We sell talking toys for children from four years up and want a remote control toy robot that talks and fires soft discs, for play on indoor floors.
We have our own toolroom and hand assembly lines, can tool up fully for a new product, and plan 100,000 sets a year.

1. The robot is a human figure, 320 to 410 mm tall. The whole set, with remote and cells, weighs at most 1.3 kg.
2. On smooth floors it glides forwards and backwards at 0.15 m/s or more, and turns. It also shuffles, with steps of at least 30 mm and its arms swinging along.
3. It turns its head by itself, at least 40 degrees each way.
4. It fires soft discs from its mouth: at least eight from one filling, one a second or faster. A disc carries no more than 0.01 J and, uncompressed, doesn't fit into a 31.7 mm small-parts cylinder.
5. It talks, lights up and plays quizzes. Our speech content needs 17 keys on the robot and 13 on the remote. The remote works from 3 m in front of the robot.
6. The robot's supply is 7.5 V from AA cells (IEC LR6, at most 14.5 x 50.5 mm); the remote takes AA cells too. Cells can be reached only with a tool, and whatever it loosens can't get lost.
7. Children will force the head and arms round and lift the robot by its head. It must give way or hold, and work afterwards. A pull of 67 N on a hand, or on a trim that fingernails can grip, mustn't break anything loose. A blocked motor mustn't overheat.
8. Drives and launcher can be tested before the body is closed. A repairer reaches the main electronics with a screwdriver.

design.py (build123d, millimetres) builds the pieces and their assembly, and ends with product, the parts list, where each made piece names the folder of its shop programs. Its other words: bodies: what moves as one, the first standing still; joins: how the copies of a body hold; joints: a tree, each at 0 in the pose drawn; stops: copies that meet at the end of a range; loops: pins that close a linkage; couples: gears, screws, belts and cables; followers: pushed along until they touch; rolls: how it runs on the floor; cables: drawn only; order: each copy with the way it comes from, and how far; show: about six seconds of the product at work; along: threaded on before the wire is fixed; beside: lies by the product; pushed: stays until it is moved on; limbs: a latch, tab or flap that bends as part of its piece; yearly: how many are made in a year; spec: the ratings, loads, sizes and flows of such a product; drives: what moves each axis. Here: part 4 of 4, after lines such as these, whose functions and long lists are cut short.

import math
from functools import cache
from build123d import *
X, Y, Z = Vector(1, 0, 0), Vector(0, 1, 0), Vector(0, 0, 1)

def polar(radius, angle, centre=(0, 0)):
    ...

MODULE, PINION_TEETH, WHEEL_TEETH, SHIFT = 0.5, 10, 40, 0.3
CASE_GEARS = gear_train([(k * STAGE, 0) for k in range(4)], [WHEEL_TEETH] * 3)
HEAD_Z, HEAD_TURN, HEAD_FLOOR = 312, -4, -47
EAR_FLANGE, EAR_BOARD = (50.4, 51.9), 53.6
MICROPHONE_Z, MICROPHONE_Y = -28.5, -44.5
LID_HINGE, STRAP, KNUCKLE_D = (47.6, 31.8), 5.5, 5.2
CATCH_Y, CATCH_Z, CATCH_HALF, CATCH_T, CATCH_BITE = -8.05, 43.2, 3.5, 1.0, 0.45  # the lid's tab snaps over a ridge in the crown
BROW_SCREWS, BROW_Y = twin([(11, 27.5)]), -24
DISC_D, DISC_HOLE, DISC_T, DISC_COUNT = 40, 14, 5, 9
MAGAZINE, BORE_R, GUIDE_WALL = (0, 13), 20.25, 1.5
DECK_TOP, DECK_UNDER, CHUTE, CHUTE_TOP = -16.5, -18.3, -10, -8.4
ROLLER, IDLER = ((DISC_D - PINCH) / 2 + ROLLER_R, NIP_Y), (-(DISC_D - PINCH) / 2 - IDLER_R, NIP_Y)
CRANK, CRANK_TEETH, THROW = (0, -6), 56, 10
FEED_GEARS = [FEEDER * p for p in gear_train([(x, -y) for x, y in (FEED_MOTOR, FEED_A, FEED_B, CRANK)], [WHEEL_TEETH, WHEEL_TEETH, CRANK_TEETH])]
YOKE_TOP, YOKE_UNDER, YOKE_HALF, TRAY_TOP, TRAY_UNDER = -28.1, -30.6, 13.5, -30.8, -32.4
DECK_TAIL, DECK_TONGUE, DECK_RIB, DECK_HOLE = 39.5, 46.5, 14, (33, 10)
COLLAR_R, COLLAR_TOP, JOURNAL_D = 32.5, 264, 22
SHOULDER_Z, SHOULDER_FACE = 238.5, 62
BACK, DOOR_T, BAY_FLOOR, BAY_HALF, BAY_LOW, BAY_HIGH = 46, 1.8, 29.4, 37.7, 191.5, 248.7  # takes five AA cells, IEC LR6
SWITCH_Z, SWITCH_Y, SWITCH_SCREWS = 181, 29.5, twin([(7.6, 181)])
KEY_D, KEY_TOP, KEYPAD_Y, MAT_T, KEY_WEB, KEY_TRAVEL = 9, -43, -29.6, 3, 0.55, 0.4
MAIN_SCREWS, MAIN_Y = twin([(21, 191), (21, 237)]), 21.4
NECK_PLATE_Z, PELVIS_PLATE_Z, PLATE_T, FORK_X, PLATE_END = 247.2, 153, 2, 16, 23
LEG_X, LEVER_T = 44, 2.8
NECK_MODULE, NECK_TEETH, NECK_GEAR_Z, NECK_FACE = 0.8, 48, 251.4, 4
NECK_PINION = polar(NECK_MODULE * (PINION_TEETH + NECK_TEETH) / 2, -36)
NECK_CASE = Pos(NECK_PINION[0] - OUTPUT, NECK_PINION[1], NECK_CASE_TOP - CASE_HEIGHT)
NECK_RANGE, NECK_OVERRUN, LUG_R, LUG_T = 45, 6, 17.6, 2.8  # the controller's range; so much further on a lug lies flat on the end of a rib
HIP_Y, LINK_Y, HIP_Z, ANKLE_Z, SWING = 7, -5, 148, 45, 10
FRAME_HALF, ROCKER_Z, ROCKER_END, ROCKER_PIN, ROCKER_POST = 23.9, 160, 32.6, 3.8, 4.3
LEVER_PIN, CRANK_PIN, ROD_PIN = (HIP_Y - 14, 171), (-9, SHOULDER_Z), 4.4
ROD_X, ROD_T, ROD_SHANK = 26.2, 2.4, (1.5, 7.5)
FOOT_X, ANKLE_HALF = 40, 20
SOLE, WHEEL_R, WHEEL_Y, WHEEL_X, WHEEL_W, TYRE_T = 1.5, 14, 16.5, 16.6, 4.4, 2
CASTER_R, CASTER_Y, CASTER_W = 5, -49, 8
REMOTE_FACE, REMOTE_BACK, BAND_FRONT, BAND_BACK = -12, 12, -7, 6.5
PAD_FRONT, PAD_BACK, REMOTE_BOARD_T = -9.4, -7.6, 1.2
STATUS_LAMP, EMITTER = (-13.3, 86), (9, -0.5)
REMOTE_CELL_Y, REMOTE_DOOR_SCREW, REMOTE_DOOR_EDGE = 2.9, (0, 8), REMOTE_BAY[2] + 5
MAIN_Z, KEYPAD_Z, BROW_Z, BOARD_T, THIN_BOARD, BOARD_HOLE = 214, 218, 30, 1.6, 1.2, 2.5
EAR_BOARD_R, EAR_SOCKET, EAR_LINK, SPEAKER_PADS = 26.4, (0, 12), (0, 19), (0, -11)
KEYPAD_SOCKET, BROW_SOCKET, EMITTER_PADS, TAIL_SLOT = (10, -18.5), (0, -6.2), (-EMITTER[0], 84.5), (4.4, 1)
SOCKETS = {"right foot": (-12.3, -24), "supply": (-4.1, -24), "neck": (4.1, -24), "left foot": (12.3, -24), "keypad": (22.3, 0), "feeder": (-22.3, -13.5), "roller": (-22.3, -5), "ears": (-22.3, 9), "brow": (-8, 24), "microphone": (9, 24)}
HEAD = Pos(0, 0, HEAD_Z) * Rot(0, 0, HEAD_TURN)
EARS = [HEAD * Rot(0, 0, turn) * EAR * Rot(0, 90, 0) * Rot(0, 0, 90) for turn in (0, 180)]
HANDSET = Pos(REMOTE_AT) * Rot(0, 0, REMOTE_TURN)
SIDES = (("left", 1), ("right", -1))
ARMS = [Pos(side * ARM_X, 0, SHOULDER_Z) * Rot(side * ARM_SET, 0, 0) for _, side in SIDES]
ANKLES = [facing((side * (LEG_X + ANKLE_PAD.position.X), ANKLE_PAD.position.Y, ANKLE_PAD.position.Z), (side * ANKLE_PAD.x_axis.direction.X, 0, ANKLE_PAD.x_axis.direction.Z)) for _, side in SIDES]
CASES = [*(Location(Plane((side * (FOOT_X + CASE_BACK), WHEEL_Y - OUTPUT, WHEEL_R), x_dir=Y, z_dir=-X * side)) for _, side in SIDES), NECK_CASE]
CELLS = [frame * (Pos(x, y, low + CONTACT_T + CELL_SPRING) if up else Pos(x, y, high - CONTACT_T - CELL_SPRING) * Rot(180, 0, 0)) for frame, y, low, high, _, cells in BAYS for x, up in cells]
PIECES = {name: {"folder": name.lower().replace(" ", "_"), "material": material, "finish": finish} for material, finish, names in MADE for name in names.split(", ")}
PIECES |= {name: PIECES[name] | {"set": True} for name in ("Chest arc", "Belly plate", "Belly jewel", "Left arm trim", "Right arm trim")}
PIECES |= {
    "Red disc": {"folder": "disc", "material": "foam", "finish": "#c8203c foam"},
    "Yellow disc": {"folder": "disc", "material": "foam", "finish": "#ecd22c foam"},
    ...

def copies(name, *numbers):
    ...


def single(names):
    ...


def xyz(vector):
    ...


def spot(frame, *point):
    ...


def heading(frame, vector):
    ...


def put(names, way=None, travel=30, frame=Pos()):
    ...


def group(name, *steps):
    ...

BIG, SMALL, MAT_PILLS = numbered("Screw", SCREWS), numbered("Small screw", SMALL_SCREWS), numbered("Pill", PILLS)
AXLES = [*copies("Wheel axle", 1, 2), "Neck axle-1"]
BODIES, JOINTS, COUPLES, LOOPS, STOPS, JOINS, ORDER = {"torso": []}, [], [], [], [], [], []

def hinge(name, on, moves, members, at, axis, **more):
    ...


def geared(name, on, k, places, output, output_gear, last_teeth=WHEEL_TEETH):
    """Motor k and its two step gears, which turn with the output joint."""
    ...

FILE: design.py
def gearbox(k):
    """Builds gearbox k aside, round an axle that already has its gear, and returns the copies that stand still in it."""
    case, pins, screws = CASES[k - 1], copies("Gear pin", 2 * k - 1, 2 * k), SMALL[f"case {k}"]
    inside = [pins, f"Motor pinion-{k}", f"Step gear-{2 * k - 1}", f"Step gear-{2 * k}", f"@axle {k}", f"Gearbox cover-{k}", screws]
    ORDER.append(group(f"axle {k}", put(AXLES[k - 1]), put(f"Output gear-{k}", -Z if case is NECK_CASE else Z, 25, case)))
    ORDER.append(group(f"gearbox {k}", put(f"Gearbox case-{k}"), put([f"Motor-{k}", f"Motor shaft-{k}"], -Z, 25, case), *(put(part, Z, 50, case) for part in inside)))
    JOINS.append([f"Output gear-{k}", AXLES[k - 1], "press"])
    return [f"Gearbox case-{k}", f"Gearbox cover-{k}", f"Motor-{k}", *pins, *screws]


# ---------------------------------------------------------------- head and launcher
FORWARD, UP = heading(HEAD, -Y), xyz(Z)
DISCS = [f"{('Red', 'Yellow')[k % 2]} disc-{k // 2 + 1}" for k in range(DISC_COUNT)]
HEAD_PARTS = single("Head front, Head rear, Crown, Brow window, Lid pin, Brow board, Microphone, Deck, Magazine, Feeder cover, Neck spigot, Neck gear")
HEAD_PARTS += [copy for name in ("Eye", "Eye lens", "Ear ring", "Ear grille", "Speaker", "Ear board", "Feeder pin", "Short pin") for copy in copies(name, 1, 2)]
HEAD_PARTS += [*copies("Motor", 4, 5), *BIG["head"], *(copy for job in ("ear 1", "ear 2", "magazine", "feeder", "brow") for copy in SMALL[job])]
LID_OPEN, CATCH_BEND, FLIGHT = 100, 5, 110
hinge("neck", "torso", "head", HEAD_PARTS, (0, 0, COLLAR_TOP), Z, range=[-NECK_RANGE - HEAD_TURN, NECK_RANGE - HEAD_TURN])
hinge("clutch", "torso", "clutch", ["Neck axle-1", "Output gear-3", *single("Clutch pinion, Clutch hub, Clutch spring, Spring collar")], (*NECK_PINION, NECK_GEAR_Z), Z)
COUPLES.append({"follows": "clutch", "drive": "neck", "ratio": -NECK_TEETH / PINION_TEETH, "between": ["Clutch pinion-1", "Neck gear-1"]})
geared("neck", "torso", 3, [NECK_CASE * place for place in CASE_GEARS], "clutch", "Output gear-3")
hinge("lid", "head", "lid", ["Lid-1"], spot(HEAD, 0, *LID_HINGE), heading(HEAD, -X), range=[0, LID_OPEN], holds_by=["Lid-1", "Crown-1"], after={"catch": CATCH_BEND})  # open, it leans past centre on its heel
CATCH_ROOT = CATCH_Z + 8
CATCH = {"name": "catch", "of": "Lid-1", "box": [[-CATCH_HALF - 0.5, CATCH_Y - 0.5, CATCH_Z - 3], [CATCH_HALF + 0.5, CATCH_Y + CATCH_T + 0.5, CATCH_ROOT]], "at": spot(HEAD, 0, CATCH_Y + CATCH_T / 2, CATCH_ROOT), "axis": heading(HEAD, X), "range": [0, CATCH_BEND]}
STOPS += [{"joint": "lid", "at": at, "between": ["Lid-1", "Crown-1"]} for at in (0, LID_OPEN)]
hinge("feeder", "head", "feed crank", ["Crank gear-1"], spot(HEAD, *CRANK, YOKE_TOP), -Z)
geared("feeder", "head", 4, [HEAD * place for place in FEED_GEARS], "feeder", "Crank gear-1", CRANK_TEETH)
hinge("roller", "head", "roller", ["Motor shaft-5", "Launch roller-1", "Roller rim-1"], spot(HEAD, *ROLLER, DECK_TOP), Z)
hinge("idler", "head", "idler", ["Idler-1"], spot(HEAD, *IDLER, DECK_TOP), Z)  # only a passing disc turns it
BODIES |= {"pusher": ["Pusher-1"], "disc": DISCS[:1], "stack": DISCS[1:], "switch lever": ["Switch lever-1"]}
JOINTS += [
    {"name": "pusher", "type": "slide", "on": "head", "moves": "pusher", "at": spot(HEAD, *CRANK, YOKE_TOP), "axis": FORWARD, "range": [0, 2 * THROW]},
    {"name": "shot", "type": "slide", "on": "head", "moves": "disc", "at": spot(HEAD, *MAGAZINE, DECK_TOP), "axis": FORWARD, "range": [0, FLIGHT], "comes_out": True},
    {"name": "stack", "type": "slide", "on": "head", "moves": "stack", "at": spot(HEAD, *MAGAZINE, DECK_TOP + DISC_T), "axis": UP, "range": [0, 130], "loose": True, "after": {"catch": CATCH_BEND, "lid": LID_OPEN}},
    {"name": "power", "type": "slide", "on": "torso", "moves": "switch lever", "at": [0, SWITCH_Y, SWITCH_Z], "axis": xyz(X), "range": [-3, 0]},
]
STOPS += [{"joint": "power", "at": at, "between": ["Switch lever-1", "Switch body-1"]} for at in (-3, 0)]
LOOPS.append({"between": ["pusher", "feed crank"], "type": "slot", "at": spot(HEAD, CRANK[0], CRANK[1] + THROW, YOKE_TOP - 1), "axis": UP, "along": heading(HEAD, X)})
JOINS += [[f"{a}-{k}", b if b[-1].isdigit() else f"{b}-{k}", how] for k in (1, 2) for a, b, how in (("Eye", "Head front-1", "glue"), ("Eye lens", "Head front-1", "glue"), ("Ear grille", "Ear ring", "glue"), ("Short pin", "Deck-1", "press"))]
# What is cemented lies in a seat or on studs while it sets
JOINS += [[trim, "Torso front-1", "stake"] for trim in single("Chest arc, Belly plate, Belly jewel")]
JOINS += [[*single(pair), "glue"] for pair in ("Crown, Head front", "Brow window, Head front", "Remote face, Remote front", "Microphone, Head front", "Emitter, Remote band")]
JOINS += [["Lid pin-1", "Crown-1", "press"], ["Roller rim-1", "Launch roller-1", "overmould"]]
JOINS += [[a, b, "press"] for a, b in (("Launch roller-1", "Motor shaft-5"), ("Clutch hub-1", "Neck axle-1"), ("Spring collar-1", "Neck axle-1"), ("Hip shaft-1", "Pelvis frame-1"), ("Hip shaft-2", "Pelvis frame-1"))]
JOINS += [["Motor-4", "Deck-1", "snap"], ["Motor-5", "Magazine-1", "snap"]]
JOINS += [[upper, lower, "rests"] for lower, upper in zip(DISCS[1:], DISCS[2:])]
gearbox(3)
ORDER += [group(f"ear {k}", put(f"Ear ring-{k}"), *(put(part, -Z, 20, ear) for part in (f"Ear grille-{k}", f"Speaker-{k}", f"Ear board-{k}", SMALL[f"ear {k}"]))) for k, ear in enumerate(EARS, 1)]
ORDER += [
    group("roller", put("Launch roller-1"), put("Roller rim-1", Z, 10)),
    group("magazine", put("Magazine-1"), put(["Motor-5", "Motor shaft-5"], Z, 70), put("@roller", -Z, 15)),
    group(
        "launcher",
        put("Deck-1"),
        put(["Motor-4", "Motor shaft-4"], Z),
        *(put(part, -Z) for part in ([*copies("Feeder pin", 1, 2), "Short pin-1"], "Motor pinion-4", "Step gear-7", "Step gear-8", "Crank gear-1", "Pusher-1", "Feeder cover-1", SMALL["feeder"])),
        *(put(part, Z, 70) for part in ("Short pin-2", "Idler-1", "@magazine", SMALL["magazine"])),
    ),
    group("crown", put("Crown-1"), {"put": ["Lid-1"], "path": [heading(HEAD, Vector(0, 0.8, 0.5)), xyz(Z * 30)]}, put("Lid pin-1", X, 60, HEAD)),
    group(
        "head",
        put("Head front-1"),
        *(put(copies(name, 1, 2), -Y, 20, HEAD) for name in ("Eye", "Eye lens")),
        *(put(part, Y, 110, HEAD) for part in ("Microphone-1", "Brow board-1", SMALL["brow"], "@ear 1", "@ear 2", "Neck spigot-1", "@launcher", "Head rear-1", BIG["head"])),
        *(put(part, Z, 80) for part in (*DISCS, "@crown", "Brow window-1")),
    ),
    group(
        "neck",
        put("@gearbox 3"),
        *(put(part, Z, 40) for part in single("Spring collar, Clutch spring, Neck plate")),
        put(BIG["neck case"], -Z, 40),
        *(put(part, Z) for part in (*single("Neck gear, Clutch pinion, Clutch hub"), "@head")),
    ),
]

# ---------------------------------------------------------------- feet, legs and arms
BY_THE_FEET = "load"  # the feet's drives swing the legs, and their gearing's friction on the floor holds a stride
ROCKER_REACH = ROCKER_END - 3.1
hinge("rocker", "torso", "rocker", ["Rocker-1"], (0, HIP_Y, ROCKER_Z), Z, holds_by=BY_THE_FEET)
for k, (name, side) in enumerate(SIDES, 1):
    own, out, arm, two = name.capitalize(), X * side, ARMS[k - 1], (2 * k - 1, 2 * k)
    arm_outer, arm_inner, fist_outer, fist_inner, arm_trim, leg_outer, leg_inner, hip_outer, hip_inner, foot_outer, foot_inner = (f"{own} {part}-1" for part in ("arm outer", "arm inner", "fist outer", "fist inner", "arm trim", "leg outer", "leg inner", "hip cover outer", "hip cover inner", "foot outer", "foot inner"))
    cap_a, cap_b, arm_stone, crank_copy, rod_copy, link_copy, trim, stone, ankle_pin, link_pin, caster_pin, axle_copy = (f"{part}-{k}" for part in ("Shoulder cap A", "Shoulder cap B", "Arm jewel", "Shoulder crank", "Arm rod", "Leg link", "Ankle trim", "Ankle jewel", "Ankle pin", "Link pin", "Caster pin", "Wheel axle"))
    band_outer, band_inner = [f"Foot band A-{k}", f"Foot band B-{k}"][::side]
    coupling = [crank_copy, f"Shoulder spring-{k}", f"Shoulder washer-{k}", *BIG[f"{name} crank"]]
    low_pivot, high_pivot = ([f"Washer-{n}", *SMALL[f"pivot {n}"]] for n in (2 * k, 2 * k + 1))
    hinge(f"{name} hip", "torso", f"{name} leg", [leg_outer, leg_inner, hip_outer, hip_inner, trim, stone, ankle_pin, *low_pivot, *BIG[f"{name} leg"]], (side * LEG_X, HIP_Y, HIP_Z), X, range=[-SWING, SWING], holds_by=BY_THE_FEET)
    hinge(f"{name} link", "torso", f"{name} link", [link_copy], (side * FOOT_X, LINK_Y, HIP_Z), X)
    hinge(f"{name} ankle", f"{name} leg", f"{name} foot", [foot_outer, foot_inner, band_outer, band_inner, link_pin, caster_pin, *gearbox(k), *BIG[f"{name} drive"], *BIG[f"{name} foot"]], (side * FOOT_X, HIP_Y, ANKLE_Z), X)
    hinge(f"{name} wheels", f"{name} foot", f"{name} wheels", [axle_copy, f"Output gear-{k}", *copies("Wheel", *two), *copies("Tyre", *two)], (side * FOOT_X, WHEEL_Y, WHEEL_R), -out)
    geared(f"{name} foot", f"{name} foot", k, [CASES[k - 1] * place for place in CASE_GEARS], f"{name} wheels", f"Output gear-{k}")
    for n in two:
        hinge(f"caster {n}", f"{name} foot", f"caster {n}", [f"Caster-{n}"], (side * FOOT_X, CASTER_Y, CASTER_R), X)
        JOINS += [[f"Wheel-{n}", axle_copy, "press"], [f"Tyre-{n}", f"Wheel-{n}", "press"]]
        ORDER.append(group(f"wheel {n}", put(f"Wheel-{n}"), put(f"Tyre-{n}", out if n % 2 else -out, 10)))
    hinge(f"{name} shoulder", "torso", f"{name} arm", [arm_outer, arm_inner, fist_outer, fist_inner, arm_trim, cap_a, cap_b, arm_stone, *coupling, *high_pivot, *BIG[f"{name} arm"]], (side * SHOULDER_FACE, 0, SHOULDER_Z), X)
    hinge(f"{name} rod", f"{name} leg", f"{name} rod", [rod_copy], (side * ROD_X, *LEVER_PIN), X)
    LOOPS += [
        {"between": [f"{name} link", f"{name} foot"], "at": [side * FOOT_X, LINK_Y, ANKLE_Z], "axis": xyz(X)},
        {"between": [f"{name} rod", f"{name} arm"], "at": [side * ROD_X, *CRANK_PIN], "axis": xyz(X)},
        {"between": [f"{name} leg", "rocker"], "type": "slot", "at": [side * ROCKER_REACH, HIP_Y, ROCKER_Z], "axis": xyz(X), "along": xyz((Z - out * (ROCKER_Z - HIP_Z) / ROCKER_REACH).normalized())},  # the pin rises, and draws back a little
    ]
    STOPS += [{"joint": f"{name} hip", "at": at, "between": [leg_inner, "Hip shaft-2"]} for at in (-SWING, SWING)]
    JOINS += [[a, b, "glue"] for a, b in ((fist_inner, fist_outer), (cap_a, arm_inner), (cap_b, arm_inner), (cap_a, cap_b), (arm_stone, arm_outer), (hip_outer, leg_outer), (hip_inner, leg_inner), (trim, leg_outer), (band_outer, foot_outer), (band_inner, foot_inner))]
    JOINS.append([arm_trim, arm_outer, "stake"])
    ORDER += [
        group(f"{name} drive", put(f"@gearbox {k}"), put(f"@wheel {two[0]}", out, 15), put(f"@wheel {two[1]}", -out, 15)),
        group(
            f"{name} leg",
            put(foot_outer),
            *(put(part, -out, 70) for part in ([link_pin, caster_pin], link_copy, *copies("Caster", *two), f"@{name} drive", BIG[f"{name} drive"], foot_inner, BIG[f"{name} foot"], band_inner)),
            put(band_outer, out, 40),
            *(put(part, -out, 70) for part in (ankle_pin, leg_inner, hip_inner)),
            *(put(part, out, 50) for part in (leg_outer, hip_outer)),
            put(BIG[f"{name} leg"], -out, 50),
            *(put(part, Z, 15, ANKLES[k - 1]) for part in (stone, trim)),
        ),
        group(
            f"{name} arm",
            put(arm_outer),
            put(arm_trim, out, 25),
            *(put(part, -out, 70) for part in (arm_stone, fist_outer, fist_inner, arm_inner, BIG[f"{name} arm"], *coupling)),
            put(cap_a, -Y * side, 40, arm),
            put(cap_b, Y * side, 40, arm),
        ),
        group(f"{name} side", put(f"@{name} leg"), *(put(part, -out, 20) for part in (rod_copy, *low_pivot)), put(f"@{name} arm", out, 70), *(put(part, -out, 20) for part in high_pivot)),
    ]

# ---------------------------------------------------------------- torso and remote
BAY_PLATES = [[*copies("Bridge contact", 1, 2, 3, 4), *copies("End contact", 1, 2)], ["Bridge contact-5", *copies("End contact", 3, 4)]]
SPRING_SEATS = ["End contact-1", *copies("Bridge contact", 1, 2, 3, 4, 5), "End contact-4"]
JOINS += [[plate, shell, "press"] for plates, shell in zip(BAY_PLATES, ("Torso rear-1", "Remote back-1")) for plate in plates]
JOINS += [[plate, "Remote board-1", "solder"] for plate in BAY_PLATES[1][1:]]  # on the board's open face, before the keys and the front go on
JOINS += [[mat, pill, "overmould"] for mat, pills in MAT_PILLS.items() for pill in pills]
ORDER += [group(name, put(mat), put(MAT_PILLS[mat], Y, 10, frame)) for name, mat, frame in (("chest mat", "Chest keys-1", Pos()), ("remote mat", "Remote keys-1", HANDSET))]
JOINS += [[f"Cell spring-{k}", plate, "weld"] for k, plate in enumerate(SPRING_SEATS, 1)]
ORDER += [group(f"contact {k}", put(plate), put(f"Cell spring-{k}", Z, 10, cell_place)) for k, (plate, cell_place) in enumerate(zip(SPRING_SEATS, CELLS), 1)]
CONTACT_SETS = [[f"@contact {SPRING_SEATS.index(plate) + 1}" if plate in SPRING_SEATS else plate for plate in plates] for plates in BAY_PLATES]
ORDER += [
    group("walker", put("Pelvis frame-1"), put(copies("Hip shaft", 1, 2), X, 90), *(put(part, Z, 20) for part in ("Rocker-1", "Washer-1", SMALL["pivot 1"])), put("@left side", X, 60), put("@right side", -X, 60)),
    group("chest", put("Torso front-1"), *(put(part, -Y, 30) for part in single("Chest arc, Belly plate, Belly jewel")), *(put(part, Y, 50) for part in ("@chest mat", "Keypad board-1", SMALL["keypad"]))),
    group("remote band", put("Remote band-1"), put("Emitter-1", -Z, 15)),
    group("remote front", put("Remote front-1"), put("Remote face-1", -Y, 10, HANDSET), put("@remote mat", Y, 30, HANDSET)),
    group(
        "remote",
        put("Remote back-1"),
        *(put(part, Y, 30, HANDSET) for part in CONTACT_SETS[1]),
        *(put(part, -Y, 30, HANDSET) for part in ("@remote band", "Remote board-1", "@remote front")),
        *(put(part, Y, 30, HANDSET) for part in (SMALL["remote"], "Cell-6", "Cell-7")),
        {"put": ["Remote door-1"], "turn": {"at": spot(HANDSET, 0, REMOTE_BACK, REMOTE_DOOR_EDGE), "axis": heading(HANDSET, X), "angle": 4}, "path": [heading(HANDSET, Vector(0, 0.1, -1.5)), heading(HANDSET, Y * 20)]},
        put("Remote door screw-1", Y, 15, HANDSET),
    ),
    put("Torso rear-1"),
    *(put(part, Y) for part in CONTACT_SETS[0]),
    *(put(part, -Y, 140) for part in (["Switch body-1", "Switch lever-1"], copies("Switch screw", 1, 2), "Main board-1", SMALL["main"], "@walker", "@neck", "@chest")),
    *(put(part, Y, 50) for part in (BIG["torso"], *copies("Cell", 1, 2, 3, 4, 5))),
    {"put": ["Battery door-1"], "turn": {"at": [BAY_HALF - 0.1, BACK, 220], "axis": xyz(-Z), "angle": 12}, "path": [[-2.4, 0.5, 0], [0, 20, 0]]},
    put("Door screw-1", Y, 15),
    put("@remote", X, 40),
]

# ---------------------------------------------------------------- wiring
CABLES, COLOURS = [], ("red", "black", "yellow", "blue", "white", "green")
PINS_ACROSS, PINS_UP, TABS = X * 2, Z * 2, X * 3  # JST PH sockets; a motor's solder tabs
SUPPLY_PITCH, MICROPHONE_PITCH = 2.5, 1.5  # JST XH and ZH: neither plug fits a motor's socket, and no motor's plug fits theirs


def headings(way):
    """way: (body, point) pairs; at each the cable halves the angle between its neighbours."""
    legs = [(b - a).normalized() for (_, a), (_, b) in zip(way, way[1:])]
    return [(a + b).normalized() for a, b in zip([legs[0], *legs], [*legs, legs[-1]])]


def cable(d, colour, way):
    CABLES.append({"d": d, "finish": f"{colour} plastic", "through": [[body, xyz(point), xyz(along)] for (body, point), along in zip(way, headings(way))]})


def harness(way, count, first, last, d=0.7):
    """Wires bundled round a way; at its two ends they fan out to terminals that lie first and last apart."""
    across, rings, radius = Vector(last).normalized(), [], (d + 0.2) / 2 / math.sin(math.pi / count)
    for along in headings(way)[::-1]:
        across = (across - along * across.dot(along)).normalized()
        rings.insert(0, Plane((0, 0, 0), x_dir=across, z_dir=along))
    for k in range(count):
        offsets = [ring.from_local_coords(polar(radius, 180 - 360 * k / count)) for ring in rings]
        for row, ends in ((first, (0, 1, 2)), (last, (-1, -2, -3))):
            for i, share in zip(ends, (1, 1, 0.4) if len(way) > 6 else (1,)):
                offsets[i] += (Vector(row) * (k - (count - 1) / 2) - offsets[i]) * share
        cable(d, COLOURS[k % len(COLOURS)], [(body, point + offset) for (body, point), offset in zip(way, offsets)])


def leads(way, first, last, d=1):
    """A red and a black wire."""
    harness(way, 2, first, last, d)


def on(body, *points, frame=Pos()):
    return [(body, (frame * Pos(point)).position) for point in points]


def plug(name, *points, pin=0):
    """Straight out of a socket of the main board, and on through the torso."""
    x, z = SOCKETS[name][0] + pin, MAIN_Z + SOCKETS[name][1]
    return on("torso", (x, MAIN_Y - BOARD_T - 0.5, z), (x, 14, z), *points)


def up_the_neck(angle, *points):
    return [*on("torso", (*polar(3.3, angle), NECK_PLATE_Z - 1)), *on("head", (*polar(3.3, angle), HEAD_FLOOR - 1), *points, frame=HEAD)]


def over_the_deck(angle, place, *points):
    """Up the neck, out under the feeder and through its place in the deck's hole."""
    x, y = polar(2.3, place, DECK_HOLE)
    return up_the_neck(angle, (polar(3.3, angle)[0] + 4, y - 6, -40), (x - 14, y - 1, -37), (x - 3.5, y, -32), (x, y, -22), (x, y, -10), *points)


def ear_plug(k, socket=EAR_SOCKET):
    return on("head", (*socket, EAR_BOARD - 8), (*socket, EAR_BOARD - THIN_BOARD - 0.5), frame=EARS[k])


cable(1.2, "red", on("torso", (30, 26.2, 247.7), (30, 25.5, 240), (29, 24.5, 210), (22, 24.5, 200), (9, 24.5, 194), (3, 25.2, 187), (3, 25.2, 182.3)))
cable(1.2, "red", plug("supply", (-4.5, 8, 190), (-3, 3.5, 186), (-0.5, 6, 181.5), (0, 12, 181), (0, 18, 181), (0, 24, 181), pin=-SUPPLY_PITCH / 2))
cable(1.2, "black", plug("supply", (-4.5, 7.5, 187), (-9, 7, 183), (-11.5, 12, 181.5), (-12, 19, 182.5), (-13.5, 24, 189), (-17, 24.5, 197), (-23, 25, 201), (-28.5, 26, 199.5), (-30, 26.2, 195), (-30, 26.2, 192.6), pin=SUPPLY_PITCH / 2))
leads(plug("neck", (1, 6.5, 191), (-12, 3, 192), (-17, 0, 191.5), (-18.7, -5.6, 191.5)), PINS_ACROSS, TABS)
SERVICE_LOOP = [(20.5, 6.5, 212), (19, -1, 204), (19, -5, 192), (18.5, -8, 178), (14, -10, 168), (5, -11, 165.5), (-2, -11, 171), (-3, -10, 183), (2, -10, 194), (9, -14, 199)]  # the keypad is plugged in with the chest 80 mm open
harness(plug("keypad", *SERVICE_LOOP, *((KEYPAD_SOCKET[0], y, KEYPAD_Z + KEYPAD_SOCKET[1]) for y in (-20, KEYPAD_Y + BOARD_T + 0.5))), 12, PINS_UP, PINS_ACROSS)
for name, side in SIDES:
    torso, leg, foot = ([(side * x, y, z) for x, y, z in points] for points in (
        [(12.3, 7, 186), (13, 0, 174), (15, -1.5, 162.5)],
        [(21, -1.5, 157.3), (28, -1.5, 157), (34, 0, 152), (35, 2.5, 138), (37, 3, 100), (40, 2.2, 62)],
        [(40, 1.3, 52), (41, 0.8, 42), (47, -6, 33), (53, -15, 29), (58.5, -20, 26.5), (61, -21, 22)],
    ))
    leads([*plug(f"{name} foot", *torso), *on(f"{name} leg", *leg), *on(f"{name} foot", *foot)], PINS_ACROSS, Y * 3)
leads([*plug("microphone", (7, 6, 238.5), (2.5, -1.5, 241)), *up_the_neck(-60, (1, -7, -40), (0, -26, -36.5), (0, -36, -29.5), (0, MICROPHONE_Y + 0.5, MICROPHONE_Z))], X * MICROPHONE_PITCH, X * 2.5)
leads([*plug("roller", (-19, 7, 213), (-8, 6, 228), (2, 4, 239)), *over_the_deck(60, 72, (33, 9, 6), (32, 7.5, 20), (31, 2.5, 24.5), (31, -1.5, 22.5), (31, -2.4, 19), (31, -2.4, 17.1))], PINS_UP, TABS)
leads([*plug("feeder", (-19, 6, 204), (-7, 4, 222), (3, 1, 238)), *over_the_deck(0, 144, (29, 9, 6), (23, 0, 20), (10, -12, 20), (-10, -12, 20), (-25, -3, 18), (-32.5, 3.6, 14), (-34, 4.6, 9))], PINS_UP, TABS)
harness([*plug("ears", (-17, 6.5, 227), (-7, 3.5, 235), (-2, 2.9, 241)), *over_the_deck(120, 0, (35, 9, 2), (38.5, 5, 11)), *ear_plug(0)], 5, PINS_UP, heading(EARS[0], PINS_ACROSS))
harness([*ear_plug(0, EAR_LINK)[::-1], *on("head", (37, -3, 25.5), (26, -7, 29), (10, -13, 29), (-10, -13, 29), (-24, -5, 22), (-36, -1, 15.5), frame=HEAD), *ear_plug(1)], 5, *(heading(ear, PINS_ACROSS) for ear in EARS))
harness([*plug("brow", (-6, 5, 239.5)), *over_the_deck(180, 216, (29.5, 7, 8), (24, -1, 23), (13, -9, 23.8), (3.5, -13, 23.8), (0, -18, 23.8), (0, BROW_Y + THIN_BOARD + 0.5, BROW_Z + BROW_SOCKET[1]))], 4, PINS_ACROSS, PINS_ACROSS)
for ear in EARS:
    leads(on("head", (*SPEAKER_PADS, EAR_BOARD + 0.2), (*SPEAKER_PADS, 58), frame=ear), *[heading(ear, X * 2.54)] * 2, 0.6)
leads(on("torso", (*EMITTER, 86.3), (EMITTER[0], -1.3, 85.1), (EMITTER[0], -3.2, EMITTER_PADS[1]), (EMITTER[0], PAD_BACK + REMOTE_BOARD_T + 0.2, EMITTER_PADS[1]), frame=HANDSET), *[heading(HANDSET, X * 2.54)] * 2, 0.5)

# A 130 motor at 6 V gives 0.8 mN m at 8700 rpm and 0.25 A, and 3.3 mN m stalled at 0.8 A; a gear stage passes 0.9 of it.
# So the robot glides at 0.2 m/s and feeds 1.6 discs a second; the roller's rim, at 11 m/s, throws them at about 5 m/s (0.004 J).
MOTOR_RATED, MOTOR_STALL, MOTOR_RPM = 0.0008, 0.0033, 8700
NECK_SLIP = {"rated": 0.1, "peak": 0.15, "speed": 120}  # its clutch limits the torque, and the controller pulses it down to this speed
FOOT_RATIO = (WHEEL_TEETH / PINION_TEETH) ** 3
FEED_RATIO = FOOT_RATIO * CRANK_TEETH / WHEEL_TEETH


def drive(joint, k, ratio, stages):
    gain = ratio * 0.9**stages
    return {"joint": joint, "by": [f"Motor-{k}", f"Motor shaft-{k}"], "rated": round(MOTOR_RATED * gain, 4), "peak": round(MOTOR_STALL * gain, 4), "speed": round(6 * MOTOR_RPM / ratio)}

product = {
    "name": "Talking toy robot",
    "yearly": 100000,
    "pieces": PIECES,
    "bodies": BODIES,
    "joins": JOINS,
    "joints": JOINTS,
    "stops": STOPS,
    "limbs": [CATCH],
    "loops": LOOPS,
    "couples": COUPLES,
    "followers": [{"joint": "shot", "between": [DISCS[0], "Pusher-1"], "pushed": True}],
    "rolls": {"along": xyz(-Y), "wheels": [*([f"{name} wheels", *copies("Tyre", 2 * k - 1, 2 * k)] for k, (name, _) in enumerate(SIDES, 1)), *([f"caster {n}", f"Caster-{n}"] for n in range(1, 5))]},
    "drives": [drive("left wheels", 1, FOOT_RATIO, 3), drive("right wheels", 2, FOOT_RATIO, 3), drive("neck", 3, FOOT_RATIO * NECK_TEETH / PINION_TEETH, 4) | NECK_SLIP, drive("feeder", 4, FEED_RATIO, 3), drive("roller", 5, 1, 0)],
    # Rails: VM 7.5 V, 0.9 A running and 2 A peak, from five AA cells through the slide switch, the 1.5 A fuse F1 and diode D2 (red and black leads to J1); 3.3 V, 0.1 A from U1.
    # Left foot motor: bridge U5, J3, leads through hip and ankle. Right foot motor: bridge U4, J2, likewise. Neck motor: U5, J4. Two motors run at a time; the feet ramp over 0.3 s, so that it doesn't rock.
    # Feeder motor: U4, J5. Roller motor: switch Q1, J6. Their leads run up the neck and through the deck.
    # Keys and chest lamps: J7, 12 ways. Ear lamps (Q2, Q3) and speakers (amplifier U6): J8, 5 ways to the left ear board, and from its second socket on to the right one.
    # Infrared receiver and brow lamps: J9, 4 ways. Microphone: stage Q4, J10. The slide switch cuts all of them.
    # Remote: 3 V, 0.12 A through a 0.35 A fuse from two AA cells, whose end contacts are soldered into its board; Q1 there drives the emitter through its own legs.
    "cables": CABLES,
    "order": ORDER,
    "beside": single("Remote front, Remote band, Remote back"),
    "show": [
        {"move": {"catch": CATCH_BEND}, "seconds": 0.1},
        {"move": {"lid": 90}, "seconds": 0.5},
        {"move": {"lid": 0}, "seconds": 0.5},
        {"move": {"catch": 0}, "light": True, "seconds": 0.2},
        {"move": {"left hip": -SWING, "roll": 15}, "seconds": 0.5},
        {"move": {"left hip": SWING, "roll": 40}, "seconds": 0.7},
        {"move": {"left hip": -SWING, "roll": 65}, "seconds": 0.7},
        {"move": {"left hip": 0, "roll": 80, "neck": -35}, "seconds": 0.8},
        {"move": {"neck": 30}, "seconds": 1},
        {"move": {"feeder": 180, "roller": 1800}, "seconds": 0.5},
        {"move": {"feeder": 360, "roller": 3600, "shot": FLIGHT}, "seconds": 0.6},
    ],
    "spec": {"size": [None, None, 368], "grams": 1110, "volts": 7.5},
}
